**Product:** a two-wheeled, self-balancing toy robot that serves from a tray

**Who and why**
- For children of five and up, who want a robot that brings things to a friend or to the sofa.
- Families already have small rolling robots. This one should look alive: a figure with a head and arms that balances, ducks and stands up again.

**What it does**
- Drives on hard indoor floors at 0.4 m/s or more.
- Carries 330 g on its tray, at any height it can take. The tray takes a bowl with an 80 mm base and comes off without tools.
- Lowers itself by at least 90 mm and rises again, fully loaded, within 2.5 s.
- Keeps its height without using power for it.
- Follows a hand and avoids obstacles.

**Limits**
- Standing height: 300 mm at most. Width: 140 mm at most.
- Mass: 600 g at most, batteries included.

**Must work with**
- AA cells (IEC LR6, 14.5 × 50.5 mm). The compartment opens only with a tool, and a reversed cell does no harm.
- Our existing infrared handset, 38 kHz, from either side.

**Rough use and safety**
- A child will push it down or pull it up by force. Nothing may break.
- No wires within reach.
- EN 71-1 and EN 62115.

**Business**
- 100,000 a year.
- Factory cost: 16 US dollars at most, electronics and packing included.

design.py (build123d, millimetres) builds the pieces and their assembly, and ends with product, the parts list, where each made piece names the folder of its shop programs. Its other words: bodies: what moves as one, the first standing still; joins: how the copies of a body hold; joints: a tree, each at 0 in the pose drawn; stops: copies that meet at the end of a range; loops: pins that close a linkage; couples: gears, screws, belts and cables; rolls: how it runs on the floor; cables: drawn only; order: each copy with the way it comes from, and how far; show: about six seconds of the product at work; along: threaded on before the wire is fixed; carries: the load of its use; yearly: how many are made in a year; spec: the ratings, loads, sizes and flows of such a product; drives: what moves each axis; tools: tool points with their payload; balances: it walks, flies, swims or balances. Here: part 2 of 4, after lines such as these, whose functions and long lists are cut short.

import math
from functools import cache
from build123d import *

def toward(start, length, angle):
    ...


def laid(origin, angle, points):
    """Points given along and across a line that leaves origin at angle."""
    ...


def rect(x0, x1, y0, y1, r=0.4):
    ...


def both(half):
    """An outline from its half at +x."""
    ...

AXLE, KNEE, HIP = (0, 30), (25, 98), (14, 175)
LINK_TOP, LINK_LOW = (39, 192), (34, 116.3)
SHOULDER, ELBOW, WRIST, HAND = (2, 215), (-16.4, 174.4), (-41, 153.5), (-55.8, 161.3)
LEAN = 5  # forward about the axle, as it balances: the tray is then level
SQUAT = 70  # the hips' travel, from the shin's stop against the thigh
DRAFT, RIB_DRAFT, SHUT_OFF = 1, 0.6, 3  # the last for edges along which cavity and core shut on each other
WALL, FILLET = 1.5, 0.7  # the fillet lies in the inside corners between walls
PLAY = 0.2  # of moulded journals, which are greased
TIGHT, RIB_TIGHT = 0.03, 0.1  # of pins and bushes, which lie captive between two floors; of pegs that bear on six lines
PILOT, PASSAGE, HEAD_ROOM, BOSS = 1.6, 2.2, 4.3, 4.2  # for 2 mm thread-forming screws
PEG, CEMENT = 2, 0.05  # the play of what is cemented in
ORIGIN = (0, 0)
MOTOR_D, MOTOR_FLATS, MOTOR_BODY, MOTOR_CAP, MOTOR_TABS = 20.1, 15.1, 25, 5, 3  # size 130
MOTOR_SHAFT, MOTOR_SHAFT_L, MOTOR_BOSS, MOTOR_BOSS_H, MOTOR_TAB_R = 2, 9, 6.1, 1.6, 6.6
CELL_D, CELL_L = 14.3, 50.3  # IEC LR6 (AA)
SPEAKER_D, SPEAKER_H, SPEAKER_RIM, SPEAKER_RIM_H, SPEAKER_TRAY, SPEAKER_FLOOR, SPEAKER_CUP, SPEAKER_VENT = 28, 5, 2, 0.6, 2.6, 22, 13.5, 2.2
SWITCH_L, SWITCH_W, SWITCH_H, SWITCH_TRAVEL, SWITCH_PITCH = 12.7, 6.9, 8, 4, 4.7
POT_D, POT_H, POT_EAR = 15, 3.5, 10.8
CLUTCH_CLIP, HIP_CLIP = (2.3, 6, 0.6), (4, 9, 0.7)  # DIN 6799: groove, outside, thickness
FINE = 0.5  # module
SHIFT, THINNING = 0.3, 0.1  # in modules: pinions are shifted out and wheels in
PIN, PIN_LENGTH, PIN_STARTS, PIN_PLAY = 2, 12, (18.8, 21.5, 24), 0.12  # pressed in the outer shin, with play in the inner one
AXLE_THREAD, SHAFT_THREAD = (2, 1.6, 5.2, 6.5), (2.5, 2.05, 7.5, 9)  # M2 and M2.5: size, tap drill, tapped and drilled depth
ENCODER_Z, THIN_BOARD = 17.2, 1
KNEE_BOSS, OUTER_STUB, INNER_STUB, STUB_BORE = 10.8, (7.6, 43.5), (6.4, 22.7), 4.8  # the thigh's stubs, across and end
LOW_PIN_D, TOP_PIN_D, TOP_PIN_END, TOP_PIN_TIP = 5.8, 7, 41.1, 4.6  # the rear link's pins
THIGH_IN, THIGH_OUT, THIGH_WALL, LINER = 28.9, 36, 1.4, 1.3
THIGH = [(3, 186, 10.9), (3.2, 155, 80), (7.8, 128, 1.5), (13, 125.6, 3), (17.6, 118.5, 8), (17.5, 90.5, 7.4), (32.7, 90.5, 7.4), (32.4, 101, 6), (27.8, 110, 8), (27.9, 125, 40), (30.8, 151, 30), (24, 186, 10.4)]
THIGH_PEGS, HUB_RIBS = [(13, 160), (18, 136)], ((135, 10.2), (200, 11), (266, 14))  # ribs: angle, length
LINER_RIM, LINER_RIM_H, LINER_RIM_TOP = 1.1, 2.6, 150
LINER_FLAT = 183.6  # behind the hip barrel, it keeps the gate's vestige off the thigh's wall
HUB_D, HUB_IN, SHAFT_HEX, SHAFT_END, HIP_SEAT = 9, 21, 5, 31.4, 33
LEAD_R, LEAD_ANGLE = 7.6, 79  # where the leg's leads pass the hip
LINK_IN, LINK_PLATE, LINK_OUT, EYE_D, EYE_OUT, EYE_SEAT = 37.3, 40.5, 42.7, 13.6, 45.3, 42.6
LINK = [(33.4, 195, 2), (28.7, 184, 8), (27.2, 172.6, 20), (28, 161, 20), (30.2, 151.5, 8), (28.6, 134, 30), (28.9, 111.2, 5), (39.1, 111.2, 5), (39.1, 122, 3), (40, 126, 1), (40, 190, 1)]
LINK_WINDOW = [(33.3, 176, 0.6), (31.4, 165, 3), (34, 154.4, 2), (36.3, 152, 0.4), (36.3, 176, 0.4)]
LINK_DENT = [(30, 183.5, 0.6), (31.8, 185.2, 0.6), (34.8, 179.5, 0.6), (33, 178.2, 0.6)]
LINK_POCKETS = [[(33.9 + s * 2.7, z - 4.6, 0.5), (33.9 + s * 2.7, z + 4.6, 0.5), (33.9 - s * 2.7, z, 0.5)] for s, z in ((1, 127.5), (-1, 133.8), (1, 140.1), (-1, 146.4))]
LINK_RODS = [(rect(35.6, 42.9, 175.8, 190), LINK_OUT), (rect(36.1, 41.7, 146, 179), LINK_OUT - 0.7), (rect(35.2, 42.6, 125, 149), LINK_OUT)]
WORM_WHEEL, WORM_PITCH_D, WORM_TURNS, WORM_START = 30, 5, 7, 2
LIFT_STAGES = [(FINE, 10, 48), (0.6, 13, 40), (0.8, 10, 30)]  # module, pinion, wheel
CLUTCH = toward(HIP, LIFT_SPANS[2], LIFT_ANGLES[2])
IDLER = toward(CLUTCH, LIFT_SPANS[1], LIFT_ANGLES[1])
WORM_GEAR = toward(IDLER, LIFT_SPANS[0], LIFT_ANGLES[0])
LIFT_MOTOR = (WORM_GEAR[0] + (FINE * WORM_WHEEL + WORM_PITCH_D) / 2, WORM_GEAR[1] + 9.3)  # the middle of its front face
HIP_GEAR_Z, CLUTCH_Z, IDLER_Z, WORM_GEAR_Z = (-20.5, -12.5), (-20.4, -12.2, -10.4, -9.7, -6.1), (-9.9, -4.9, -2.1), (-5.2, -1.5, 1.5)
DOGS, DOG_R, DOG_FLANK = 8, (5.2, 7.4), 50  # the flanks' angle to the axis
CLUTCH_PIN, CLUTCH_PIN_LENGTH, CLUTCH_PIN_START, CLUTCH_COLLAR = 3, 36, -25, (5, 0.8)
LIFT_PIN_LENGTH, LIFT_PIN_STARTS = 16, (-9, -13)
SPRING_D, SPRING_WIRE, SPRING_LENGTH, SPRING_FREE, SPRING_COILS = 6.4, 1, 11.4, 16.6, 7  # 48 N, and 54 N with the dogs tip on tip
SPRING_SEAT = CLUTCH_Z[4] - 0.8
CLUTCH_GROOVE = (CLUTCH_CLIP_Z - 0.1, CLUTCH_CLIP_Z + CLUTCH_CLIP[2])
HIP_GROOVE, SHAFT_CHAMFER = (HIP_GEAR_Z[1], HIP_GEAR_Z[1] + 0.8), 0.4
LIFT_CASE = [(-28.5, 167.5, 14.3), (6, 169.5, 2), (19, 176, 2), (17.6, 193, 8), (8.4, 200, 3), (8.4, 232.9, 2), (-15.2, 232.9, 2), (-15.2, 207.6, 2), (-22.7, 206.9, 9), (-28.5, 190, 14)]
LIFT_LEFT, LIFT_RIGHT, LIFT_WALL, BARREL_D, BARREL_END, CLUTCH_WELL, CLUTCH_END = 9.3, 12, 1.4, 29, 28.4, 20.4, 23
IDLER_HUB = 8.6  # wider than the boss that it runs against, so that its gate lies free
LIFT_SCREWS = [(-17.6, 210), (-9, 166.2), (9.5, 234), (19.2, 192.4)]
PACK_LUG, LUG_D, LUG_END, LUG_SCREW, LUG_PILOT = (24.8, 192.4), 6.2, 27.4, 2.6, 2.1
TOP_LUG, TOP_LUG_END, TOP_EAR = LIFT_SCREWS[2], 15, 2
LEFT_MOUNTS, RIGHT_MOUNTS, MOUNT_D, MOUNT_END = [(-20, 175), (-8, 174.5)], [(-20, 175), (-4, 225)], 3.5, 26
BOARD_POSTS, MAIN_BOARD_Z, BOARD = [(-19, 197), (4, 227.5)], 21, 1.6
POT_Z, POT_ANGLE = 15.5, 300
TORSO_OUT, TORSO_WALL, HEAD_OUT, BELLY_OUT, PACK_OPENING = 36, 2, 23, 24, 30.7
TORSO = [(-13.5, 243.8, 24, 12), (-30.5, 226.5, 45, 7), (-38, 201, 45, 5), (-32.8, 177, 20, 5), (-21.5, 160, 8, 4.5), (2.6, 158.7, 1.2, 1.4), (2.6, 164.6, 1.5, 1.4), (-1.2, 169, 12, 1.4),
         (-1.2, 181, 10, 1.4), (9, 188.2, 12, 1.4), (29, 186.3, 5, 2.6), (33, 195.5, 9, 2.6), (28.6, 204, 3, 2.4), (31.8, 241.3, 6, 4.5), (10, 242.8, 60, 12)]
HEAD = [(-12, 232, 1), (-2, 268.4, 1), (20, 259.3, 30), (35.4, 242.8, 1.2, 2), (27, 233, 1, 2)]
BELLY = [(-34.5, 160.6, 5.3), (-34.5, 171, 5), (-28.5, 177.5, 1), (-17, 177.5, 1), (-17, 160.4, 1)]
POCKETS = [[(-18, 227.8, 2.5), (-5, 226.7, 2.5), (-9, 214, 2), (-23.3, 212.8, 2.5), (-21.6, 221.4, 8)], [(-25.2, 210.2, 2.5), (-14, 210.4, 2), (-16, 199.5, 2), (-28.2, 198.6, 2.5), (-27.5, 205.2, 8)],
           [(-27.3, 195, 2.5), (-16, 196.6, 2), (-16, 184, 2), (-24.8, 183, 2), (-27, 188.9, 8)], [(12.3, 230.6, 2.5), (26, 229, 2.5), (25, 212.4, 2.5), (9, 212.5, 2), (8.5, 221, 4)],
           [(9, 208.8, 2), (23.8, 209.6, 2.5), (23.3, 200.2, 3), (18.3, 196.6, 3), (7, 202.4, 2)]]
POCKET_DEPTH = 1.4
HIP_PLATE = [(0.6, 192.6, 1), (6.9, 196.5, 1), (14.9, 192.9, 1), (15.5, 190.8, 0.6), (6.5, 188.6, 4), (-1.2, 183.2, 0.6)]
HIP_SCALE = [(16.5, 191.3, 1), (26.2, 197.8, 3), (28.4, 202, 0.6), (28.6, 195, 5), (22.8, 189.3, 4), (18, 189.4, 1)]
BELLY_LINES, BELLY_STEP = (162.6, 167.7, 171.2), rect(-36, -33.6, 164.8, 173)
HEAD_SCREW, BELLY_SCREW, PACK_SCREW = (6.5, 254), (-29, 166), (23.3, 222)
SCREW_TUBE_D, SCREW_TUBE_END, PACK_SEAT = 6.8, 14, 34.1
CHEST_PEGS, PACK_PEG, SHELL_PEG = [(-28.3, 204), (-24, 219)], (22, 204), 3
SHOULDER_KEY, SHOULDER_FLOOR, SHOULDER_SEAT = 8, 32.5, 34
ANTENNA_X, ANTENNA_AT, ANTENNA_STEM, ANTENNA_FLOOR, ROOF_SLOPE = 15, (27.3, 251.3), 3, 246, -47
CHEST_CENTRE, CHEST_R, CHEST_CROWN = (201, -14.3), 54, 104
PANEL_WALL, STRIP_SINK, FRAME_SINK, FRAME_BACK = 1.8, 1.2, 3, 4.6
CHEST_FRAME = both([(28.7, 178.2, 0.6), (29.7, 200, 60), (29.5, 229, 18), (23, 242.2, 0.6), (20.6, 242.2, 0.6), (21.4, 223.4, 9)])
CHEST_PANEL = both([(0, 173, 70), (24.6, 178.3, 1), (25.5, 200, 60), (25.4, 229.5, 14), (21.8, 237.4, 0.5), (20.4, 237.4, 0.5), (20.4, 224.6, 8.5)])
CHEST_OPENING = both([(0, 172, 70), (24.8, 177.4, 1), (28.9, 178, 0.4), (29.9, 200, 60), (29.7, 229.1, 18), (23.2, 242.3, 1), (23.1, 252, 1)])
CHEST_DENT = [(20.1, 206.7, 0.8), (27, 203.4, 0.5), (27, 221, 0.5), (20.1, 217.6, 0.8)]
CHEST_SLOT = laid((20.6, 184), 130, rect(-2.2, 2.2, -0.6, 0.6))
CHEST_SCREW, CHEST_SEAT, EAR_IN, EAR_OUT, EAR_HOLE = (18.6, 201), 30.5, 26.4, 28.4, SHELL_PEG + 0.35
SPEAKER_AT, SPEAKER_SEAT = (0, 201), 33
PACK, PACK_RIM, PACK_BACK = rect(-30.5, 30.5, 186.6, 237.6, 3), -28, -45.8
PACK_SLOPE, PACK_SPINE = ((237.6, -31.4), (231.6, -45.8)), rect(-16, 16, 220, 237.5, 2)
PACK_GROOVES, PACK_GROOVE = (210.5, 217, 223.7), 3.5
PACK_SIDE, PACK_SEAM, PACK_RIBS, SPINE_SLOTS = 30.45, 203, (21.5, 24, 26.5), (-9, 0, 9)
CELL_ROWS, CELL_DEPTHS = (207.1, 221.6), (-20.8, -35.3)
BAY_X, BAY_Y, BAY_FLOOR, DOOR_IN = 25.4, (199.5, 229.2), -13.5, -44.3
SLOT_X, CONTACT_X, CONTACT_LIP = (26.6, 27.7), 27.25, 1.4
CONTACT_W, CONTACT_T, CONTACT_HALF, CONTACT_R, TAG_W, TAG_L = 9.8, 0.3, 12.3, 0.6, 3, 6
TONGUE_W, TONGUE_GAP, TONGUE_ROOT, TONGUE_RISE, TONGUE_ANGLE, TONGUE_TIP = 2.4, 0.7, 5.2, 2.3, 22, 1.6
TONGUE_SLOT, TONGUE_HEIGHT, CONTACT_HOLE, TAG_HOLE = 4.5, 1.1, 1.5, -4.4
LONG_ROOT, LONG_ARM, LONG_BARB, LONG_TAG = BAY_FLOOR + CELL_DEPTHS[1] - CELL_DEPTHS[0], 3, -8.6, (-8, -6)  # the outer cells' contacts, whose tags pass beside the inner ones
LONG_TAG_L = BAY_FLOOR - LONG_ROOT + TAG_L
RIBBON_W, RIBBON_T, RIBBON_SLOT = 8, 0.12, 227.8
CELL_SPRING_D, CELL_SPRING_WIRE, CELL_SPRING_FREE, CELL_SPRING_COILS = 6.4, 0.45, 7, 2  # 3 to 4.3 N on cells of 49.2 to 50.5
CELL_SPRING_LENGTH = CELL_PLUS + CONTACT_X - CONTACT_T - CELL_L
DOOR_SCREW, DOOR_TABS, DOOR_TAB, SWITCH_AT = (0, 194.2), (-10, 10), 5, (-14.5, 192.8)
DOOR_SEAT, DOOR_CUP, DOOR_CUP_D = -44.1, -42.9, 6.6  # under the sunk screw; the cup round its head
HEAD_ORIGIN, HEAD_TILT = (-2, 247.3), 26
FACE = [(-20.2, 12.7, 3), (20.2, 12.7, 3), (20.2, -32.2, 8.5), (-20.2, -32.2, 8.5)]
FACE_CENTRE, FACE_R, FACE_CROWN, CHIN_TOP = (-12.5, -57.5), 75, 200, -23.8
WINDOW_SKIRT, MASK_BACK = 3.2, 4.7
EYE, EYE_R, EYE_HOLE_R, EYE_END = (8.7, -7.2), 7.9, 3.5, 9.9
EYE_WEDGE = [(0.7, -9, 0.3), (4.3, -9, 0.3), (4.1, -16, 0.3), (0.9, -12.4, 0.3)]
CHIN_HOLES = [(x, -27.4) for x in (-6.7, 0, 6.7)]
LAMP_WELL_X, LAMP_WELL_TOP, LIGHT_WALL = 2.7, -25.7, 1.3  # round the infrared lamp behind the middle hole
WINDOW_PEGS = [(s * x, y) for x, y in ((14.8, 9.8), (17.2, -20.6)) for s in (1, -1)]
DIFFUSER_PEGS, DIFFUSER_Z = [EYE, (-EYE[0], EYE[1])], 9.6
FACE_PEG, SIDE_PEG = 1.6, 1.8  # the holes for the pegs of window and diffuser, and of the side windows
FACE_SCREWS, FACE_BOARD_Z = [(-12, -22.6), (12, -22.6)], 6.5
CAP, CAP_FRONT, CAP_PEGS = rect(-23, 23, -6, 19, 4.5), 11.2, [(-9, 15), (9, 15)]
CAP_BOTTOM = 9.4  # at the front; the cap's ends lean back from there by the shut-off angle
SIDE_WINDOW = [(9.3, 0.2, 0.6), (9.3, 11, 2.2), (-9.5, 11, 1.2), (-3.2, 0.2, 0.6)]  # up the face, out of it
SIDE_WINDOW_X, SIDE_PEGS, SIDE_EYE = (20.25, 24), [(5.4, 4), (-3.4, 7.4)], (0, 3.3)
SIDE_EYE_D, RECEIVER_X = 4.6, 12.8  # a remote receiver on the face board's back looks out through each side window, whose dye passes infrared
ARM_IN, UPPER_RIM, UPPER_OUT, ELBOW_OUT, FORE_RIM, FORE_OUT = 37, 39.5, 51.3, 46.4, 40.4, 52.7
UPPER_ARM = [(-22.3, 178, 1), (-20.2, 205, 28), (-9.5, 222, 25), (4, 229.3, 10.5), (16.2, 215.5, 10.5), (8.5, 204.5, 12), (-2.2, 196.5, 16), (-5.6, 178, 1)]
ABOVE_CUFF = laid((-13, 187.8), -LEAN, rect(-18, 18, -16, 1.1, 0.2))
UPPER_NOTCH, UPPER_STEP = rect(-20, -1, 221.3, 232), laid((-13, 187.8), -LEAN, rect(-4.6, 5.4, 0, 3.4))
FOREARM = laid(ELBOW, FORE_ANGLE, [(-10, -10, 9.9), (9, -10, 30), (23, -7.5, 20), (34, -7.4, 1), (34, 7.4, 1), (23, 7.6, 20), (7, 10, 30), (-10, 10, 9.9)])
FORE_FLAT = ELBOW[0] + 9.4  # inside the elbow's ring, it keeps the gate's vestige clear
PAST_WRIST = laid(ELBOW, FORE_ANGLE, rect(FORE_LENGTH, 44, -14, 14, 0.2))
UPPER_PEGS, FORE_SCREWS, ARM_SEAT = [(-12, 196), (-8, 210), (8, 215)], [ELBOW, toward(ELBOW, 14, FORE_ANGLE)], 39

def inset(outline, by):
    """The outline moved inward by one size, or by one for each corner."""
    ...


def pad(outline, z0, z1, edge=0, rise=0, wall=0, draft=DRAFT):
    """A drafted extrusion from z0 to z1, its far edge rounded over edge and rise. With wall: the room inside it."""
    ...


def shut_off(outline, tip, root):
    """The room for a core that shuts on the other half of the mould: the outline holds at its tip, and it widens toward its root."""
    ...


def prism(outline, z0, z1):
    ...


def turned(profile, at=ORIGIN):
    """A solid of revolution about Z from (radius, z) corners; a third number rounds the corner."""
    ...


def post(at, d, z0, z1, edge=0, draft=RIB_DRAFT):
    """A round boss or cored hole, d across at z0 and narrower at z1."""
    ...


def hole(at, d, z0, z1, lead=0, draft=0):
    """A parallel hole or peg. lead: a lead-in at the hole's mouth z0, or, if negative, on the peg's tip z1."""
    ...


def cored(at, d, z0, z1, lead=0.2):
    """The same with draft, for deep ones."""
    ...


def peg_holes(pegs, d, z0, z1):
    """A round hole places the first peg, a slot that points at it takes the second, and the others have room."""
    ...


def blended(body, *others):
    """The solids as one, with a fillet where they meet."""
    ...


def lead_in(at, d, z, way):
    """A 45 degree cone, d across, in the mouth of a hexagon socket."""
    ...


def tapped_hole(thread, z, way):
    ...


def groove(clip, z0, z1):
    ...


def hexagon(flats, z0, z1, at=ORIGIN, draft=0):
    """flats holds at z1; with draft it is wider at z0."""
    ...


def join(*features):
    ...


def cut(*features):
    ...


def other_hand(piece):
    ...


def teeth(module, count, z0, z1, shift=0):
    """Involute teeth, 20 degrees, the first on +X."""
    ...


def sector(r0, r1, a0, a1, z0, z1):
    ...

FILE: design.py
@cache
def make_left_thigh_liner():
    """Cemented in over the leads, it closes the thigh to a box, and carries the knee's inner stub, whose load its rim hands to the thigh's wall."""
    face = THIGH_IN + LINER
    with BuildPart() as liner:
        join(pad(inset(THIGH, THIGH_WALL + CEMENT), THIGH_IN, face + LINER_RIM_H))
        cut(pad(inset(THIGH, THIGH_WALL + LINER_RIM), face + LINER_RIM_H + 0.1, face), pad(rect(0, 35, LINER_RIM_TOP, 190), face + LINER_RIM_H + 0.1, face))
        join(*[cored(at, PEG - CEMENT, face, face + 3.4, -0.3) for at in THIGH_PEGS])
        join(post(KNEE, KNEE_BOSS + 0.8, face, face + 0.9, draft=5), cored(KNEE, INNER_STUB[0], THIGH_IN, INNER_STUB[1], -0.4))
        cut(hole(HIP, HUB_D + PLAY, THIGH_IN, face), post(KNEE, INNER_STUB[0] - 3, face + 1, INNER_STUB[1] + LINER))
        cut(prism(laid(HIP, LEAD_ANGLE, rect(3, LEAD_R + 4, -3, 3, 1)), THIGH_IN, face), pad(rect(0, 35, LINER_FLAT, 190), face + 0.1, THIGH_IN - 0.1))
    return liner.part


@cache
def make_left_link():
    with BuildPart() as link:
        join(pad(LINK, LINK_IN, LINK_PLATE, 0.6))
        cut(pad(LINK_WINDOW, LINK_PLATE + 0.5, LINK_IN - 0.5), pad(LINK_DENT, LINK_PLATE + 0.5, LINK_PLATE - 0.6))
        for rod, top in LINK_RODS:
            join(pad(rod, LINK_IN, top, 2.2))
        join(post(LINK_TOP, EYE_D, LINK_IN, EYE_OUT - 1.3, 0.8, DRAFT), post(LINK_TOP, 9.6, EYE_OUT - 2, EYE_OUT, 0.5, DRAFT), post(LINK_LOW, LOW_PIN_D + 3.2, LINK_PLATE - 1, LINK_OUT - 0.2))
        cut(*[pad(pocket, LINK_IN, LINK_IN + 1.4) for pocket in LINK_POCKETS])
        cut(pad(rect(38, 40, 127, 184, 0.9), LINK_IN, LINK_PLATE - 0.2))  # cored from behind
        cut(cored(LINK_TOP, TOP_PIN_D + PLAY, LINK_IN, TOP_PIN_END + PLAY, 0.4), hole(LINK_TOP, TOP_PIN_TIP + 0.4, TOP_PIN_END, EYE_OUT), post(LINK_TOP, 7.2, EYE_OUT + 1, EYE_SEAT))
        cut(cored(LINK_LOW, LOW_PIN_D + PLAY, LINK_OUT - 0.2, LINK_IN, 0.3))
    return link.part


# ---- Lift drive
def dogs(z0, z1):
    """The clutch's teeth, acetal on nylon and greased. The gear rises 0.7 mm, of 1.2 that it has, and rubs on its pin and its teeth as it does.
    So the hips slip at 1.2 N m with a friction of 0.1, at 1.4 with 0.15, and at 1.8 with 0.2, when they have run dry."""
    def section(half, z, outer):
        return Wire.make_polygon([(*toward(ORIGIN, r, a), z) for r, a in ((DOG_R[0], -half), (outer, -half), (outer, half), (DOG_R[0], half))])

    middle, run = 90 / DOGS - 0.25, math.degrees(abs(z1 - z0) * math.tan(math.radians(DOG_FLANK)) / sum(DOG_R))
    return [Rot(0, 0, 360 * k / DOGS) * Solid.make_loft([section(middle + run, z0, DOG_R[1]), section(middle - run, z1, DOG_R[1] - 0.3)], ruled=True) for k in range(DOGS)]


def make_worm_wheel():
    low, step, top = WORM_GEAR_Z
    with BuildPart() as gear:
        join(teeth(FINE, WORM_WHEEL, step, top), teeth(FINE, LIFT_STAGES[0][1], low, step, SHIFT))
        cut(hole(ORIGIN, PIN + 0.1, top, low, 0.3))
    return gear.part


def make_idler_gear():
    low, step, top = IDLER_Z
    with BuildPart() as gear:
        join(teeth(FINE, LIFT_STAGES[0][2], step, top, -SHIFT), teeth(*LIFT_STAGES[1][:2], low, step, SHIFT))
        cut(hole(ORIGIN, PIN + 0.1, low, top, 0.3), post(ORIGIN, 19, top + 1, top - 1.2) - post(ORIGIN, IDLER_HUB, top - 2, top + 2))
    return gear.part


def make_clutch_gear():
    _, _, tips, low, top = CLUTCH_Z
    with BuildPart() as gear:
        join(teeth(LIFT_STAGES[1][0], LIFT_STAGES[1][2], low, top, -SHIFT), *dogs(low, tips))
        cut(hole(ORIGIN, CLUTCH_PIN + 0.1, low, top, 0.3), post(ORIGIN, 18.5, top + 1, top - 1.2) - post(ORIGIN, 9.8, top - 3, top + 2), hole(ORIGIN, SPRING_D + 0.2, top, SPRING_SEAT, 0.3))
    return gear.part


def make_clutch_pinion():
    low, flange, face, tips, _ = CLUTCH_Z
    with BuildPart() as gear:
        join(teeth(*LIFT_STAGES[2][:2], low + 0.8, flange, SHIFT), post(ORIGIN, 5.8, low + 0.8, low, draft=5), post(ORIGIN, 2 * DOG_R[1] + 0.6, face, flange, draft=2), *dogs(face, tips))
        cut(hole(ORIGIN, CLUTCH_PIN + 0.1, face, low), post(ORIGIN, CLUTCH_PIN + 0.7, face, face - 2.6, draft=6))
    return gear.part


def make_hip_gear():
    low, top = HIP_GEAR_Z
    with BuildPart() as gear:
        join(teeth(LIFT_STAGES[2][0], LIFT_STAGES[2][2], low + 0.5, top, -SHIFT), hole(ORIGIN, 9.6, low, low + 0.5))
        cut(post(ORIGIN, 16.4, top + 1, low + 3.2) - post(ORIGIN, 10, low, top + 2), hexagon(SHAFT_HEX - TIGHT, low, top), lead_in(ORIGIN, SHAFT_HEX + 1.4, top, -1))
    return gear.part


def make_hip_shaft():
    """Its gear is pressed on up to a clip."""
    face, corner = SHAFT_HEX / 2 - SHAFT_CHAMFER, SHAFT_END - 1
    with BuildPart() as shaft:
        join(hexagon(SHAFT_HEX, -SHAFT_END, SHAFT_END) & turned([(0, -SHAFT_END), (face, -SHAFT_END), (face + 1, -corner), (face + 1, corner), (face, SHAFT_END), (0, SHAFT_END)]))
        cut(groove(HIP_CLIP, *HIP_GROOVE))
        for s in (1, -1):
            cut(*tapped_hole(SHAFT_THREAD, s * SHAFT_END, -s))
    return shaft.part


def make_clutch_pin():
    """Between its collar and a clip the clutch is a unit, and the spring's force stays in the pin."""
    with BuildPart() as pin:
        join(Pos(0, 0, CLUTCH_PIN_START) * make_pin(CLUTCH_PIN, CLUTCH_PIN_LENGTH), hole(ORIGIN, CLUTCH_COLLAR[0], CLUTCH_Z[0] - CLUTCH_COLLAR[1], CLUTCH_Z[0]))
        cut(groove(CLUTCH_CLIP, *CLUTCH_GROOVE))
    return pin.part


def make_clutch_spring():
    with BuildPart() as spring:
        join(hole(ORIGIN, SPRING_D, 0, SPRING_LENGTH))
        cut(hole(ORIGIN, SPRING_D - 2 * SPRING_WIRE, 0, SPRING_LENGTH))
    return spring.part


def lift_case_skin(depth, wall=0):
    """The gear room and the hip barrel of the half that is depth deep."""
    barrel = post(HIP, BARREL_D - 2 * wall, 0, BARREL_END - wall, 0.6)
    clutch = [post(CLUTCH, CLUTCH_WELL - 2 * wall, depth - 3, CLUTCH_END - wall, FILLET + LIFT_WALL - wall)] if depth == LIFT_RIGHT else []
    return [pad(LIFT_CASE, 0, depth, FILLET + LIFT_WALL, wall=wall), barrel, *clutch]


def lead_window():
    """It opens into the arc slot, so that the leads are laid in from the side and no plug has to pass."""
    return shut_off(laid(HIP, LEAD_ANGLE + SQUAT / 2, rect(LEAD_R + 1.5, 16, -2.5, 2.5, 0.4)), CLUTCH_END + 0.5, BARREL_END + 1)


def motor_openings():
    """For the lift motor's two bosses and its tabs."""
    y, z = LIFT_MOTOR
    return [*[Solid.make_cylinder(MOTOR_BOSS / 2 + 0.06, 4, Plane((y, z + h, 0), z_dir=(0, 1, 0))) for h in (-2, MOTOR_BODY - 1)], pad(rect(y - 8, y + 8, z + MOTOR_BODY - 1, z + 30), -0.5, 1.5)]


def lug_outline(wall, top):
    """The hollow lug on the hip barrel that carries the back pack."""
    y, half = PACK_LUG[0], LUG_D / 2 - wall
    front, rear = (187, 183.6) if wall else (183, 176.5)
    return [(y - half, front, 0.8), (y + half, rear, 0.8), (y + half, top, half - 0.1), (y - half, top, half - 0.1)]


def lift_case_half(depth, mounts):
    """What both halves have: rooms, the hub's journal, the leads' slot, the motor's cradle, the pack's lug and the mounting sockets."""
    y, z = LIFT_MOTOR
    with BuildPart() as half:
        join(blended(*lift_case_skin(depth)))
        join(pad(lug_outline(0, PACK_LUG[1] + LUG_D / 2), 0, LUG_END, draft=RIB_DRAFT))
        for room in lift_case_skin(depth, LIFT_WALL):
            cut(room)
        join(post(HIP, HUB_D + 3, BARREL_END - 1, HUB_IN + 2.5), pad(rect(y - 11, y + 11, z - 1.3, z - 0.1, 0.2), depth - 1, 0, draft=RIB_DRAFT))
        join(*[pad(rect(y - 11, y + 11, z + h - 0.6, z + h + 0.6, 0.2), depth - 1, MOTOR_FLATS / 2 + 0.05) for h in (4, 17)], *[post(at, MOUNT_D + 3, depth - 0.5, MOUNT_END) for at in mounts])
        cut(cored(HIP, HUB_D + PLAY, BARREL_END, HUB_IN, 0.4), Pos(*HIP) * sector(HUB_D / 2 + 1.6, LEAD_R + 2.4, LEAD_ANGLE - 20, LEAD_ANGLE + SQUAT + 20, BARREL_END - 3, BARREL_END + 1), lead_window())
        cut(*motor_openings(), *[post(at, MOUNT_D + 0.2, MOUNT_END + 0.5, depth) for at in mounts], pad(rect(y - 12, y - 6, z - 2, z + 0.5), -0.5, WORM_GEAR_Z[2] + 1))  # the last clears the worm wheel
        cut(pad(lug_outline(1.3, PACK_LUG[1] + 1.8), 0, LUG_END - 10, draft=RIB_DRAFT), pad(lug_outline(1.4, PACK_LUG[1] - 2.4), 0, LUG_END - WALL, draft=RIB_DRAFT), cored(PACK_LUG, LUG_PILOT, LUG_END, LUG_END - 8.5, 0.3))
    return half.part

@cache
def make_left_lift_case():
    floor, pot_screw = LIFT_LEFT - 1, toward(HIP, POT_EAR, POT_ANGLE)
    seats = [(WORM_GEAR, PIN, WORM_GEAR_Z[2] + 0.2, LIFT_PIN_STARTS[0] + LIFT_PIN_LENGTH), (IDLER, PIN, IDLER_Z[2] + 0.2, LIFT_PIN_STARTS[1] + LIFT_PIN_LENGTH),
             (CLUTCH, CLUTCH_PIN, CLUTCH_GROOVE[1] + 0.4, CLUTCH_PIN_START + CLUTCH_PIN_LENGTH)]
    with BuildPart() as case:
        join(lift_case_half(LIFT_LEFT, LEFT_MOUNTS))
        join(*[post(at, 5.8, 0, 2) - pad(LIFT_CASE, 0, 4, wall=0.7) - post(HIP, BARREL_D - 1.4, -1, 4) for at in LIFT_SCREWS])
        join(*[post(at, d + 2.5, floor, face) for at, d, face, _ in seats], post(CLUTCH, 6, floor, seats[2][3] + 1.6) - post(HIP, BARREL_D - 1.4, 0, 14))
        join(*[post(at, BOSS + 0.2, floor + 0.5, MAIN_BOARD_Z) for at in BOARD_POSTS], post(pot_screw, BOSS + 0.6, BARREL_END - 1, POT_Z + POT_H) - hole(HIP, HUB_D + 1, 0, BARREL_END))
        cut(*[hole(at, d + 0.06, face, end + 0.3, 0.3) for at, d, face, end in seats], *[hole(at, PASSAGE, 0, 3) for at in LIFT_SCREWS])
        cut(*[cored(at, PILOT, MAIN_BOARD_Z, MAIN_BOARD_Z - 7) for at in BOARD_POSTS], cored(pot_screw, PILOT, POT_Z + POT_H, POT_Z + POT_H + 6))
    return case.part


@cache
def make_right_lift_case():
    floor = LIFT_RIGHT - 1
    seats = [(WORM_GEAR, PIN, floor, -WORM_GEAR_Z[0] + 0.2, -LIFT_PIN_STARTS[0]), (IDLER, PIN, floor, -IDLER_Z[0] + 0.2, -LIFT_PIN_STARTS[1]),
             (CLUTCH, CLUTCH_PIN, CLUTCH_END - 1, CLUTCH_COLLAR[1] - CLUTCH_Z[0], 0.3 - CLUTCH_PIN_START)]
    with BuildPart() as case:
        join(lift_case_half(LIFT_RIGHT, RIGHT_MOUNTS))
        join(*[post(at, 5.8, 0, TOP_LUG_END if at == TOP_LUG else 7.5) - pad(LIFT_CASE, 0, 12, wall=0.7) - post(HIP, BARREL_D - 1.4, -1, 12) for at in LIFT_SCREWS])
        join(pad(laid(TOP_LUG, 225, rect(0, 3.6, -1.5, 1.5)), 0, LIFT_RIGHT - FILLET - LIFT_WALL, draft=RIB_DRAFT))  # ties the top lug to the corner
        join(*[post(at, d + 2.4, z, face) for at, d, z, face, _ in seats], post(IDLER, 4.6, floor + 0.5, 14.2), post(CLUTCH, 6, CLUTCH_END - 0.5, 1.6 - CLUTCH_PIN_START))
        cut(*[hole(at, d - TIGHT, face, end, d / 6) for at, d, _, face, end in seats], *[cored(at, PILOT, 0, 6.6) for at in LIFT_SCREWS], cored(TOP_LUG, PILOT, TOP_LUG_END, TOP_LUG_END - 6.8))
    return other_hand(case.part)


# ---- Torso shells
FRONT = Plane.XZ.location
SIDE = Plane.YZ.location
FACING = Plane((0, *HEAD_ORIGIN), (1, 0, 0), (0, *toward(ORIGIN, 1, 180 - HEAD_TILT))).location


def on_head(points):
    """Points given up the face and out of it, in the side view."""
    return laid(HEAD_ORIGIN, 90 - HEAD_TILT, points)


@cache
def torso_skin(wall=0):
    """Body, head and the bar under the belly."""
    return [pad(TORSO, 0, TORSO_OUT, 8, 10, wall), pad(HEAD, 0, HEAD_OUT, 4, 4, wall), pad(BELLY, 0, BELLY_OUT, 0.8, 0.8, wall * 0.8)]


@cache
def torso_openings():
    """For chest, face, back pack, its ears and lift case. The last leans where it ends behind the hip barrel"""
    return [SIDE.inverse() * FRONT * prism(CHEST_OPENING, 8, 45), pad(on_head(rect(-10.8, 30, -0.2, 50)), -1, HEAD_OUT + 0.15, draft=RIB_DRAFT),
            pad([(20.6, 185.9, 0.4), (45, 185.9, 0.4), (45, 238.3, 0.4), (25, 238.3, 0.4), (25, 199, 0.4), (20.6, 199, 0.4)], -1, PACK_OPENING, draft=RIB_DRAFT),
            shut_off(rect(-4.5, 45, 168.5, 193), BARREL_END + 0.3, -1)]


def shoulder_key(grow=0):
    half = SHOULDER_KEY / 2 + grow
    return pad(laid(SHOULDER, 0, rect(-half, half, -half, half, 0.5)), TORSO_OUT + 0.5, SHOULDER_FLOOR, draft=RIB_DRAFT)


def antenna_hole():
    return Solid.make_cylinder(ANTENNA_STEM / 2, 40, Plane((ANTENNA_AT[0], ANTENNA_FLOOR - 0.5, ANTENNA_X), z_dir=(0, 1, 0)))


@cache
def torso_shell():
    """What both shells have."""
    roof, (y, _) = TORSO_OUT - 1.7, ANTENNA_AT
    with BuildPart() as shell:
        for body in torso_skin():
            join(body)
        for room in (*torso_skin(TORSO_WALL), *torso_openings()):
            cut(room)
        join(*[pad(inset(p, -1), roof, TORSO_OUT - POCKET_DEPTH - WALL, draft=20) & torso_skin(TORSO_WALL / 2)[0] for p in POCKETS])
        join(pad(HIP_PLATE, TORSO_OUT - 1, TORSO_OUT + 0.6, draft=20))
        cut(*[pad(p, TORSO_OUT + 0.2, TORSO_OUT - POCKET_DEPTH, draft=30) for p in POCKETS], pad(HIP_SCALE, TORSO_OUT + 0.2, TORSO_OUT - 0.5, draft=30))
        cut(*[pad(rect(-13, -4.8, z - 0.5, z + 0.5), TORSO_OUT + 0.2, TORSO_OUT - 0.5) for z in BELLY_LINES[1:]], pad(BELLY_STEP, BELLY_OUT + 0.5, BELLY_OUT - 2.6))
        # shoulder socket, pegs and the antenna's seat
        join(pad(laid(SHOULDER, 0, rect(-5.6, 5.6, -5.6, 5.6, 1.5)), roof, SHOULDER_FLOOR - 1.3), pad(rect(y - 2.8, y + 5, ANTENNA_FLOOR - 0.2, ANTENNA_FLOOR + 6), HEAD_OUT - 1, ANTENNA_X - 2.8) & torso_skin(TORSO_WALL / 2)[1])
        join(post(SHOULDER, BOSS + 0.2, SHOULDER_FLOOR - 1, SHOULDER_SEAT - 6.5), *[post(at, SHELL_PEG + 1.4, roof, EAR_OUT + 0.3) for at in CHEST_PEGS], *[hole(at, SHELL_PEG, roof, EAR_IN - 0.5, -0.5) for at in CHEST_PEGS])
        join(post(PACK_PEG, SHELL_PEG + 1.4, roof, PACK_OPENING), hole(PACK_PEG, SHELL_PEG, roof, 28.6, -0.5))
        cut(shoulder_key(), cored(SHOULDER, PILOT, SHOULDER_FLOOR, 0), antenna_hole())
    return shell.part


def mount_pegs(mounts):
    roof = TORSO_OUT - 1.7
    return [post(at, MOUNT_D + 1, roof, MOUNT_END) + cored(at, MOUNT_D + 0.1, MOUNT_END, MOUNT_END - 5, -0.5) for at in mounts]


@cache
def make_left_torso_shell():
    roof = TORSO_OUT - 1.7
    with BuildPart() as shell:
        join(torso_shell())
        join(*mount_pegs(LEFT_MOUNTS), post(PACK_SCREW, SHELL_PEG + 1.4, roof, PACK_OPENING) + hole(PACK_SCREW, SHELL_PEG, roof, 28.6, -0.5))
        join(post(HEAD_SCREW, BOSS + 0.2, HEAD_OUT - 1, SCREW_TUBE_END, 0.4), post(BELLY_SCREW, BOSS + 0.2, BELLY_OUT - 1, SCREW_TUBE_END, 0.4))
        cut(*[cored(at, PILOT, SCREW_TUBE_END, SCREW_TUBE_END + 7.4) for at in (HEAD_SCREW, BELLY_SCREW)])
    return shell.part


@cache
def make_right_torso_shell():
    with BuildPart() as shell:
        join(torso_shell())
        join(*mount_pegs(RIGHT_MOUNTS), post(PACK_SCREW, SCREW_TUBE_D, TORSO_OUT - 1.7, PACK_SEAT - 1))
        join(post(HEAD_SCREW, SCREW_TUBE_D + 0.6, HEAD_OUT - 1, -SCREW_TUBE_END), post(BELLY_SCREW, 9.5, BELLY_OUT - 1, 0), post(BELLY_SCREW, SCREW_TUBE_D, 1, -SCREW_TUBE_END))
        cut(*[post(at, HEAD_ROOM + 0.6, BELLY_OUT + 1, 1.5 - SCREW_TUBE_END) for at in (HEAD_SCREW, BELLY_SCREW)], post(PACK_SCREW, HEAD_ROOM, TORSO_OUT, PACK_SEAT))
        cut(*[hole(at, PASSAGE, -TORSO_OUT, TORSO_OUT) for at in (HEAD_SCREW, BELLY_SCREW)], hole(PACK_SCREW, PASSAGE, 30, TORSO_OUT))
    return other_hand(shell.part)


def make_antenna():
    """About the middle of its foot; a barb holds it in the head."""
    under = ANTENNA_FLOOR - ANTENNA_AT[1] - 0.2
    upright = Rot(-90, 0, 0)
    foot = laid(ORIGIN, ROOF_SLOPE, [(-6, -0.05, 0.3), (6, -0.05, 0.3), (5.6, 2.2, 1), (2.5, 3.4, 1), (-2.5, 2.6, 1), (-5.6, 2.2, 1)])
    with BuildPart() as antenna:
        join(pad(foot, 0, 3, 0.6), pad(foot, 0, -3, 0.6))
        join(Rot(0, 0, -LEAN) * upright * turned([(0, 1.6), (2.1, 1.6), (1.9, 15.5, 1.7), (0, 15.5)]))
        join(upright * turned([(0, 2), (ANTENNA_STEM / 2, 2), (ANTENNA_STEM / 2, under), (2, under), (2, under - 0.4), (1, under - 2.4), (0, under - 2.4)]))
    return antenna.part


# ---- Chest
def barrel(centre, radius, crown, sink, half=40):
    """A barrel about an axis along X, crowned across its width."""
    r, sag = radius - sink, half**2 / (2 * crown)
    arc = Edge.make_three_point_arc((-half, 0, sag - r), (0, 0, -r), (half, 0, sag - r))
    return Pos(0, *centre) * Solid.revolve(Face(Wire([arc, *Wire.make_polygon([arc @ 1, (half, 0, 0), (-half, 0, 0), arc @ 0], close=False).edges()])), 360, Axis.X)


def chest(sink):
    return barrel(CHEST_CENTRE, CHEST_R, CHEST_CROWN, sink)


def either(point):
    return [point, (-point[0], *point[1:])]


def across(at, d, x0, x1):
    """A drafted pin along X from x1 in to x0, through a point of the side view, in the drawing from the front."""
    return FRONT.inverse() * SIDE * cored(at, d, x1, x0, 0)


@cache
def make_chest_panel():
    with BuildPart() as panel:
        join(prism(CHEST_PANEL, 10, 45) & chest(0))
        cut(chest(PANEL_WALL), *[prism([(s * x, y, r) for x, y, r in dent], 10, 45) - chest(0.6) for dent in (CHEST_DENT, CHEST_SLOT) for s in (1, -1)])
        join(*[post(at, BOSS + 0.2, 37, CHEST_SEAT + 1) for at in either(CHEST_SCREW)])
        cut(*[cored(at, PILOT, CHEST_SEAT + 1, 36.4) for at in either(CHEST_SCREW)])
    return panel.part


@cache
def make_chest_frame():
    """Its raised borders are the black strips beside the panel."""
    ears = [pad(rect(*sorted((s * (EAR_IN - 0.2), s * (EAR_OUT + 0.1))), z - 3.4, z + 3.4), 36, -y - 2.9, draft=RIB_DRAFT) & chest(FRAME_SINK) for y, z in CHEST_PEGS for s in (1, -1)]
    with BuildPart() as frame:
        join(pad(inset(CHEST_FRAME, -0.2), 5, 45, draft=RIB_DRAFT) & chest(STRIP_SINK))
        cut(chest(FRAME_BACK), pad(both([(25.8, 170, 1), (25.9, 229.6, 14), (22.2, 238, 0.4)]), 45, 5, draft=RIB_DRAFT) - chest(FRAME_SINK))
        # speaker seat, screw sockets and ears
        join(*ears, post(SPEAKER_AT, SPEAKER_D + 2.8, 38, SPEAKER_SEAT - 1.6) & chest(FRAME_SINK + 0.5), *[post(at, 7.4, 36, CHEST_SEAT) & chest(FRAME_SINK + 0.8) for at in either(CHEST_SCREW)])
        cut(hole(SPEAKER_AT, SPEAKER_D + 0.2, SPEAKER_SEAT - 2, SPEAKER_SEAT), hole(SPEAKER_AT, SPEAKER_D - 4, 30, 40))
        cut(*[post(at, BOSS + 0.6, 38, CHEST_SEAT + 1) for at in either(CHEST_SCREW)], *[hole(at, PASSAGE, 25, 38) for at in either(CHEST_SCREW)])
        cut(*[across(at, EAR_HOLE, s * (EAR_IN - 1), s * 31) for at in CHEST_PEGS for s in (1, -1)])
    return frame.part


# ---- Back pack with the battery bay
def pack_skin(wall=0):
    (y0, z0), (y1, z1) = PACK_SLOPE
    slope = Plane((0, y0, z0), (1, 0, 0), (0, z0 - z1, y1 - y0))
    spine = pad(PACK_SPINE, PACK_RIM - 2, PACK_BACK + 0.3, wall=wall).split(slope.offset(2 - wall), Keep.BOTTOM)
    return pad(PACK, PACK_RIM, PACK_BACK, 2, 2, wall).split(slope.offset(-wall), Keep.BOTTOM) + spine


def battery_bay(grow=0):
    return pad(inset(rect(-BAY_X - 0.4, BAY_X + 0.4, BAY_Y[0] - 0.4, BAY_Y[1] + 0.4, 0.6), -grow), PACK_BACK - 1, BAY_FLOOR + grow, draft=RIB_DRAFT)


def door_outline(grow=0):
    x, y = DOOR_SCREW
    return inset(both([(3.6, y - 3.6, 3.4), (3.6, BAY_Y[0] - 1.2, 0.6), (SLOT_X[1], BAY_Y[0] - 1.2, 0.6), (SLOT_X[1], BAY_Y[1] + 0.2, 0.6)]), -grow)


def tab_tunnels():
    half = DOOR_TAB / 2 + 0.3
    return [shut_off(rect(x - half, x + half, BAY_Y[1] - 0.5, BAY_Y[1] + 2.6), DOOR_IN, BAY_FLOOR + 2.5) for x in DOOR_TABS]


def link_boss(s):
    pin = cored(LINK_TOP, TOP_PIN_D, s * (LINK_IN - 0.3), s * TOP_PIN_END, -0.4) + cored(LINK_TOP, TOP_PIN_TIP, s * (TOP_PIN_END - 1), s * (EYE_SEAT + 0.2), -0.3)
    return FRONT.inverse() * SIDE * (post(LINK_TOP, TOP_PIN_D + 2.2, s * (LUG_END + 0.6), s * (LINK_IN - PLAY)) + pin)


def pack_ear(x0, x1, y0, y1, tip):
    """A web from the pack's back that stands out in front of its rim as far as tip."""
    outline = rect(*sorted((x0, x1)), y0, y1)
    return [pad(outline, PACK_RIM, -tip, draft=RIB_DRAFT), pad(outline, PACK_RIM, PACK_BACK, draft=-RIB_DRAFT) & pack_skin(0.5)]


def ear_holes(s, end=PACK_SIDE + 1):
    top = [across(TOP_LUG, PASSAGE + 0.1, 0.5 - TOP_LUG_END, -TOP_LUG_END - TOP_EAR - 1)] if s < 0 else []
    return [across(PACK_LUG, LUG_SCREW + 0.15, s * (LUG_END - 0.5), s * end), *top]


@cache
def make_back_pack():
    (low, top), (x, y) = BAY_Y, SWITCH_AT
    block, lug_top = rect(-PACK_SIDE, PACK_SIDE, low - 2, top + 2, 1), PACK_LUG[1] + LUG_D / 2
    with BuildPart() as pack:
        join(pack_skin())
        cut(pack_skin(WALL))
        join(pad(block, PACK_RIM, BAY_FLOOR + WALL, draft=RIB_DRAFT), pad(rect(-29.85, 29.85, low - 2, top + 2), PACK_RIM, PACK_BACK, draft=-RIB_DRAFT) & pack_skin(0.7))
        # ears for the lift case: the lower ones carry the links' bosses and rest on its lugs
        for s in (1, -1):
            join(*pack_ear(s * LUG_END, s * (PACK_SIDE - 0.05), 188, low - 1, PACK_LUG[0] - 3.6))
            join(*pack_ear(s * 23, s * (LUG_END + 1), lug_top - 0.2, low - 1.2, PACK_LUG[0] - 2.6))
        join(*pack_ear(-TOP_LUG_END + 0.15, -TOP_LUG_END - TOP_EAR - 0.2, top + 1, TOP_LUG[1] + 3, TOP_LUG[0] - 3))
        join(*[pad(rect(s * x - 0.6, s * x + 0.6, 189.4, 196.4), PACK_BACK + 0.5, PACK_BACK - 0.9, draft=5) for x in PACK_RIBS for s in (1, -1)])
        join(pad(rect(x - 7.8, x + 7.8, 187.6, low - 1), DOOR_IN - 0.5, DOOR_IN + 6.5), post(DOOR_SCREW, BOSS + 0.2, DOOR_IN, -36), pad(rect(-5, 5, 189.2, low - 1, 1), DOOR_IN - 0.5, DOOR_CUP + 1.3))
        join(link_boss(1), link_boss(-1), FRONT.inverse() * SIDE * post(PACK_SCREW, BOSS + 0.2, -29.5, 1 - PACK_SEAT))
        cut(battery_bay(), prism(door_outline(0.15), PACK_BACK - 1, DOOR_IN), *tab_tunnels(), cored(DOOR_SCREW, PILOT, DOOR_CUP, -35), post(DOOR_SCREW, DOOR_CUP_D + 0.6, DOOR_IN - 0.1, DOOR_CUP))
        cut(*[pad(rect(*sorted((s * 29, s * 33)), z - PACK_GROOVE / 2, z + PACK_GROOVE / 2), PACK_BACK - 1, -33.4) for z in PACK_GROOVES for s in (1, -1)])
        cut(*[pad(rect(*sorted((s * 29.7, s * 33)), PACK_SEAM - 0.5, PACK_SEAM + 0.5, 0.2), PACK_BACK - 1, PACK_RIM - 1, draft=RIB_DRAFT) for s in (1, -1)])
        cut(*[pad(rect(x - 2.5, x + 2.5, top + 3, top + 10), PACK_BACK - 1, PACK_BACK + 7.5) - pack_skin(0.6) for x in SPINE_SLOTS], *ear_holes(1), *ear_holes(-1))
        cut(*contact_slots(), *floor_slots(), pad(inset(rect(x - SWITCH_L / 2, x + SWITCH_L / 2, y - SWITCH_W / 2, y + SWITCH_W / 2, 0.05), -0.15), DOOR_IN + 7, DOOR_IN, draft=RIB_DRAFT), prism(rect(x - 4.5, x + 4.5, y - 2, y + 2), PACK_BACK - 1, DOOR_IN))
        cut(*[across(LINK_TOP, PILOT, s * 30.2, s * 44) for s in (1, -1)], across(PACK_SCREW, PILOT, -28.5, -34))
        cut(*[across(at, SHELL_PEG + 0.3, s * 28.5, s * 32) for at, s in ((PACK_PEG, 1), (PACK_PEG, -1), (PACK_SCREW, 1))])
    return pack.part


def contact_slots():
    """Channels in the bay's ends, into which the contacts' edges cut 0.1 as they go home behind a low lip."""
    def channel(s, y0, y1, floor):
        return [pad(rect(*sorted((s * x, s * SLOT_X[1])), y0 - 0.17, y1 + 0.17, 0.15), DOOR_IN - 0.1, z, draft=0.55) for x, z in ((SLOT_X[0], floor), (24, floor - CONTACT_LIP))]

    half, middle = CONTACT_W / 2, sum(CELL_ROWS) / 2
    rows = [slot for y in CELL_ROWS for s in (1, -1) for slot in channel(s, y - half, y + half, BAY_FLOOR)]
    arms = [slot for y in CELL_ROWS for slot in channel(-1, y + LONG_TAG[0] + 1, y - half + 1, LONG_ROOT)]
    tags = [pad(rect(-SLOT_X[1], -24, y + LONG_BARB + 0.05, y + LONG_TAG[1] + 0.35, 0.15), DOOR_IN - 0.1, BAY_FLOOR, draft=0.55) for y in CELL_ROWS]
    return rows + arms + tags + channel(1, middle - CONTACT_HALF + 1.5, middle + CONTACT_HALF - 1.5, CELL_DEPTHS[1] + half)


def floor_slots():
    """For the contacts' tags and the ribbon."""
    tags = [(s, y - TAG_W / 2 - 0.2, y + TAG_W / 2 + 0.2) for y in CELL_ROWS for s in (1, -1)] + [(-1, y + LONG_TAG[0] - 0.2, y + LONG_TAG[1] + 0.2) for y in CELL_ROWS]
    outlines = [rect(*sorted((s * (CONTACT_X + 0.1), s * (CONTACT_X - 1.1))), y0, y1, 0.15) for s, y0, y1 in tags]
    return [prism(outline, BAY_FLOOR - 0.1, BAY_FLOOR + 3) for outline in (*outlines, rect(-RIBBON_W / 2 - 0.5, RIBBON_W / 2 + 0.5, RIBBON_SLOT - 0.6, RIBBON_SLOT + 0.6))]


def contact_half():
    """Two rails that grip in the channel, and between them a tongue: the button for a cell's plus, or the spigot for its spring."""
    apex = toward((TONGUE_ROOT, 0), TONGUE_RISE, TONGUE_ANGLE)
    tip, lean = toward(apex, TONGUE_TIP, -TONGUE_ANGLE), CONTACT_T * math.tan(math.radians(TONGUE_ANGLE / 2))
    side = [(1, 0, 0.02), (TONGUE_ROOT, 0, CONTACT_R + CONTACT_T), (*apex, CONTACT_R), (*tip, 0.02), (*toward(tip, CONTACT_T, 90 - TONGUE_ANGLE), 0.02),
            (apex[0], apex[1] + CONTACT_T / math.cos(math.radians(TONGUE_ANGLE)), CONTACT_R + CONTACT_T), (TONGUE_ROOT - lean, CONTACT_T, CONTACT_R), (1, CONTACT_T, 0.02)]
    with BuildPart() as half:
        with BuildSketch():
            Rectangle(CONTACT_HALF, CONTACT_W, align=(Align.MIN, Align.CENTER))
            with Locations((TONGUE_SLOT, 0)):
                Rectangle(CONTACT_HALF, TONGUE_W + 2 * TONGUE_GAP, align=(Align.MIN, Align.CENTER), mode=Mode.SUBTRACT)
        extrude(amount=CONTACT_T)
        add(FRONT * prism(side, -TONGUE_W / 2, TONGUE_W / 2))
    return half.part


def make_bridge_contact():
    half = contact_half()
    with BuildPart() as contact:
        add([half, half.mirror(Plane.YZ)])
        cut(hole(ORIGIN, CONTACT_HOLE, -1, 1))
    return contact.part


def make_end_contact():
    with BuildPart() as contact:
        add([contact_half(), prism(rect(-TAG_L, 0.5, -TAG_W / 2, TAG_W / 2, 0.2), 0, CONTACT_T)])
        cut(hole((TAG_HOLE, 0), CONTACT_HOLE, -1, 1))
    return contact.part


def make_long_contact():
    with BuildPart() as contact:
        add([contact_half(), prism(rect(0, LONG_ARM, LONG_BARB, 0, 0.02), 0, CONTACT_T), prism(rect(-LONG_TAG_L, 0.5, *LONG_TAG, 0.2), 0, CONTACT_T)])
        cut(hole((LONG_ARM - 1, 0), CONTACT_HOLE, -1, 1))
    return contact.part


def make_cell_ribbon():
    """Glued behind the bay's floor, it runs under the inner cells and up the wall: a pull lifts them out."""
    behind, low = -BAY_FLOOR - WALL, BAY_Y[0] + RIBBON_T
    line = [(behind, RIBBON_SLOT - 10), (behind, RIBBON_SLOT), (-BAY_FLOOR, RIBBON_SLOT), (-BAY_FLOOR, low), (-DOOR_IN - 0.8, low)]
    other = [(y + a * RIBBON_T, z + b * RIBBON_T) for (y, z), (a, b) in zip(line, ((-1, 0), (-1, 1), (1, 1), (1, 1), (0, 1)))]
    with BuildPart() as ribbon:
        with BuildSketch():
            Polygon(*line, *other[::-1], align=None)
        extrude(amount=RIBBON_W / 2, both=True)
    return ribbon.part


def make_cell_spring():
    with BuildPart() as spring:
        join(hole(ORIGIN, CELL_SPRING_D, 0, CELL_SPRING_LENGTH))
        cut(hole(ORIGIN, CELL_SPRING_D - 2 * CELL_SPRING_WIRE, 0, CELL_SPRING_LENGTH))
    return spring.part


@cache
def make_battery_door():
    with BuildPart() as door:
        join(pad(door_outline(), DOOR_IN, PACK_BACK))
        for x in DOOR_TABS:
            tab = (x - DOOR_TAB / 2, x + DOOR_TAB / 2, BAY_Y[1] - 2.4)
            join(pad(rect(*tab, BAY_Y[1] + 1.4), DOOR_IN, DOOR_IN + 1.2) + pad(rect(*tab, BAY_Y[1] - 0.2), DOOR_IN + 0.1, DOOR_IN - 0.5))
        join(*[pad(rect(x - 0.6, x + 0.6, BAY_Y[0] + 2.8, BAY_Y[1] - 3.5), DOOR_IN, DOOR_IN + 4) for x in (-19, 0, 19)])  # ribs that cradle the cells
        cut(*[FRONT.inverse() * SIDE * hole((-CELL_DEPTHS[1], z), CELL_D + 0.3, -BAY_X, BAY_X) for z in CELL_ROWS])
        join(post(DOOR_SCREW, DOOR_CUP_D, DOOR_IN, DOOR_CUP))
        cut(hole(DOOR_SCREW, PILOT, PACK_BACK, DOOR_CUP), post(DOOR_SCREW, HEAD_ROOM, PACK_BACK, DOOR_SEAT))  # the screw's neck stays captive in this hole
        cut(*[pad(rect(-30, 30, z - PACK_GROOVE / 2, z + PACK_GROOVE / 2), PACK_BACK - 0.2, PACK_BACK + 0.4) for z in PACK_GROOVES])
    return door.part


# ---- Head
def visor(sink):
    return barrel(FACE_CENTRE, FACE_R, FACE_CROWN, sink, 30)


def eyes(grow, z0, z1):
    """Two open rings and the wedges between them."""
    x, y = EYE
    ring = post(EYE, 2 * (EYE_R + grow), z0, z1) - post(EYE, 2 * (EYE_HOLE_R - grow), z1 + 1, z0 - 1) - pad(rect(-2, EYE_END - grow, -24, y - grow, 0.2), z1 + 1, z0 - 1, draft=RIB_DRAFT)
    left = [*ring.solids(), pad(inset(EYE_WEDGE, -grow), z0, z1, draft=RIB_DRAFT)]
    return left + [s.mirror(Plane.YZ) for s in left]


def sideways(at, d, x0, x1):
    """A pin along X through a point given up the face and out of it."""
    return Solid.make_cylinder(d / 2, abs(x1 - x0), Plane((min(x0, x1), *at), z_dir=(1, 0, 0)))


@cache
def face_skin(wall=0, radius=2.6):
    solid = (pad(inset(FACE, wall), 0, 20) & visor(wall)).solid()
    return solid.fillet(radius - wall, [e for e in solid.edges() if min(v.Z for v in e.vertices()) > 1])


def under_window(grow=0):
    return prism(rect(-25, 25, CHIN_TOP + grow, 20), 0, 25) - visor(WINDOW_SKIRT)


def chin_room():
    """For the sensors, and for the chest frame below them."""
    return [pad(both([(11.5, -30.5, 6), (17.5, CHIN_TOP - 1.6, 0.6)]), 5, 20) & visor(2.4), shut_off(rect(-25, 25, -40, -10.6), FACE_BOARD_Z - 0.5, -1)]


def light_wall():
    """From the chin down to the board, so that the lamp's light reaches the two sensors only from outside."""
    x, y, root, tip = LAMP_WELL_X, LAMP_WELL_TOP, 14, FACE_BOARD_Z + THIN_BOARD
    wall = pad(rect(-x - LIGHT_WALL, x + LIGHT_WALL, -34, y + LIGHT_WALL, 0.6), root, tip, draft=RIB_DRAFT) - pad(rect(-x, x, -35, y), root, tip - 1, draft=-RIB_DRAFT)
    return wall & pad(inset(FACE, WALL / 2), 0, 20) & visor(2)


def under_cap():
    return [pad(inset(FACE, -0.15), 0, CAP_FRONT + 0.1), shut_off(rect(-26, 26, -10, CAP_BOTTOM), CAP_FRONT + 0.1, 0)]


HEAD_SCREW_AT = laid(ORIGIN, HEAD_TILT - 90, [(HEAD_SCREW[0] - HEAD_ORIGIN[0], HEAD_SCREW[1] - HEAD_ORIGIN[1])])[0]
LUG_HOLES = ((1, BOSS + 0.4), (-1, SCREW_TUBE_D + 0.8))

@cache
def make_face_frame():
    """Chin with the sensor openings, and the mask with the eyes."""
    y, z = HEAD_SCREW_AT
    with BuildPart() as frame:
        join(face_skin())
        cut(under_window(), pad(FACE, 0, 20, wall=WALL) & visor(MASK_BACK))
        for room in chin_room():
            cut(room)
        cut(*eyes(0.15, 9, 16), *[pad(rect(x - 2.4, x + 2.4, v - 2.4, v + 2.4, 0.8), 18, 10, draft=RIB_DRAFT) - visor(1) for x, v in CHIN_HOLES], *[hole(at, 3.2, 8, 18) for at in CHIN_HOLES])
        join(light_wall())
        # lugs for the head's screw boss, and seats for board, diffuser, windows and cap
        join(pad(rect(-18.9, 18.9, 11.4, 16.6, 2), 0, -WALL), *[pad(rect(*sorted((s * 16.9, s * 18.9)), y - 5.2, y + 5.2), 0, z - 5.2) for s in (1, -1)])
        join(*[pad(rect(*sorted((s * 16.9, s * 19)), y - 5.2, 11.6), 0, 14, draft=-RIB_DRAFT) & visor(MASK_BACK - 0.5) for s in (1, -1)])
        join(*[post(at, BOSS + 0.2, 14, FACE_BOARD_Z + THIN_BOARD) & visor(WINDOW_SKIRT + 0.5) for at in FACE_SCREWS], *[post(at, BOSS, 14, DIFFUSER_Z + 1) & visor(WINDOW_SKIRT + 0.5) for at in DIFFUSER_PEGS])
        cut(*[cored(at, PILOT, FACE_BOARD_Z + THIN_BOARD, 12.2) for at in FACE_SCREWS], *peg_holes(WINDOW_PEGS, FACE_PEG, 6, 18), *peg_holes(CAP_PEGS, PEG, -2, 0))
        cut(*peg_holes(DIFFUSER_PEGS, FACE_PEG, DIFFUSER_Z + 1, DIFFUSER_Z + 3.4), lead_in(DIFFUSER_PEGS[0], FACE_PEG + 0.6, DIFFUSER_Z + 1, 1))
        cut(*face_side_holes(1, 22), *face_side_holes(-1, 22))
    return frame.part


def face_side_holes(s, end):
    return [sideways(HEAD_SCREW_AT, dict(LUG_HOLES)[s], s * 16.5, s * end), sideways(SIDE_EYE, SIDE_EYE_D, s * 18.2, s * end), *[SIDE * seat for seat in peg_holes(SIDE_PEGS, SIDE_PEG, s * 18.2, s * end)]]


@cache
def make_face_window():
    with BuildPart() as window:
        join(face_skin() & under_window(0.1))
        cut(face_skin(1.3) & prism(rect(-25, 25, CHIN_TOP + 1.3, 20), 0, 25))
        join(*[(hole(at, FACE_PEG - CEMENT, 18, 5) & visor(0.8)) - visor(MASK_BACK + 0.6) for at in WINDOW_PEGS])
    return window.part


@cache
def make_eye_diffuser():
    with BuildPart() as diffuser:
        join(pad(both([(11, -16.8, 3), (17.4, -10.6, 4), (17.4, -3, 4), (12, 1.8, 2)]), DIFFUSER_Z, DIFFUSER_Z + 1))
        join(*[eye & visor(WINDOW_SKIRT + 0.1) for eye in eyes(0, DIFFUSER_Z + 0.5, 16)], *[hole(at, FACE_PEG - CEMENT, DIFFUSER_Z + 0.5, DIFFUSER_Z + 3, -0.2) for at in DIFFUSER_PEGS])
    return diffuser.part


@cache
def make_head_cap():
    with BuildPart() as cap:
        join(pad(CAP, 0.1, CAP_FRONT, 2.4, 3.4, draft=2))
        cut(*under_cap())
        cut(*[pad(rect(x0, x1, 14.2, 17.2, 1.2), 0, CAP_FRONT - 3.5) for x0, x1 in ((-19, -10.6), (-7.4, 7.4), (10.6, 19))])
        join(*[hole(at, PEG - CEMENT, 1, -WALL - 0.6, -0.3) for at in CAP_PEGS])
    return cap.part


@cache
def make_left_side_window():
    inner, outer = SIDE_WINDOW_X
    with BuildPart() as window:
        join(pad(on_head(SIDE_WINDOW), inner, outer, 1.4, 1.4))
        cut(pad(on_head(SIDE_WINDOW), inner, outer, wall=1.3))
        join(*[hole(at, SIDE_PEG - CEMENT, outer - 1, inner - 1.9, -0.3) for at in on_head(SIDE_PEGS)])
    return window.part


# ---- Arm
@cache
def upper_arm_skin(wall=0):
    return pad(UPPER_ARM, UPPER_RIM, UPPER_OUT, 6.6, 6.6, wall)


@cache
def forearm_skin(wall=0):
    return pad(FOREARM, FORE_RIM, FORE_OUT, 6, 7, wall)


def upper_arm_ends():
    return [shut_off(ABOVE_CUFF, UPPER_OUT + 1, ARM_IN - 1), shut_off(inset(UPPER_NOTCH, 0.1), UPPER_RIM + 2.8, ARM_IN)]


def forearm_end():
    return shut_off(inset(PAST_WRIST, 0.1), FORE_OUT + 1, ARM_IN - 1)


@cache
def make_left_upper_arm_cover():
    with BuildPart() as cover:
        join(upper_arm_skin())
        cut(upper_arm_skin(WALL))
        cut(*upper_arm_ends(), pad(UPPER_STEP, UPPER_OUT + 1, UPPER_OUT - 4) - upper_arm_skin(0.4))
        join(*[cored(at, SHELL_PEG + RIB_TIGHT + 0.24, UPPER_OUT - 1.1, UPPER_RIM, -0.4) for at in UPPER_PEGS])
    return cover.part


@cache
def make_left_forearm_cover():
    with BuildPart() as cover:
        join(forearm_skin())
        cut(forearm_skin(WALL))
        cut(forearm_end(), pad(rect(FORE_FLAT, FORE_FLAT + 5, ELBOW[1] - 6, ELBOW[1] + 6), FORE_OUT, FORE_RIM - 0.1))
        join(*[post(at, BOSS + 0.2, FORE_OUT - 1.1, FORE_RIM) for at in FORE_SCREWS])
        cut(*[cored(at, PILOT, FORE_RIM, FORE_OUT - 3.5) for at in FORE_SCREWS])
    return cover.part
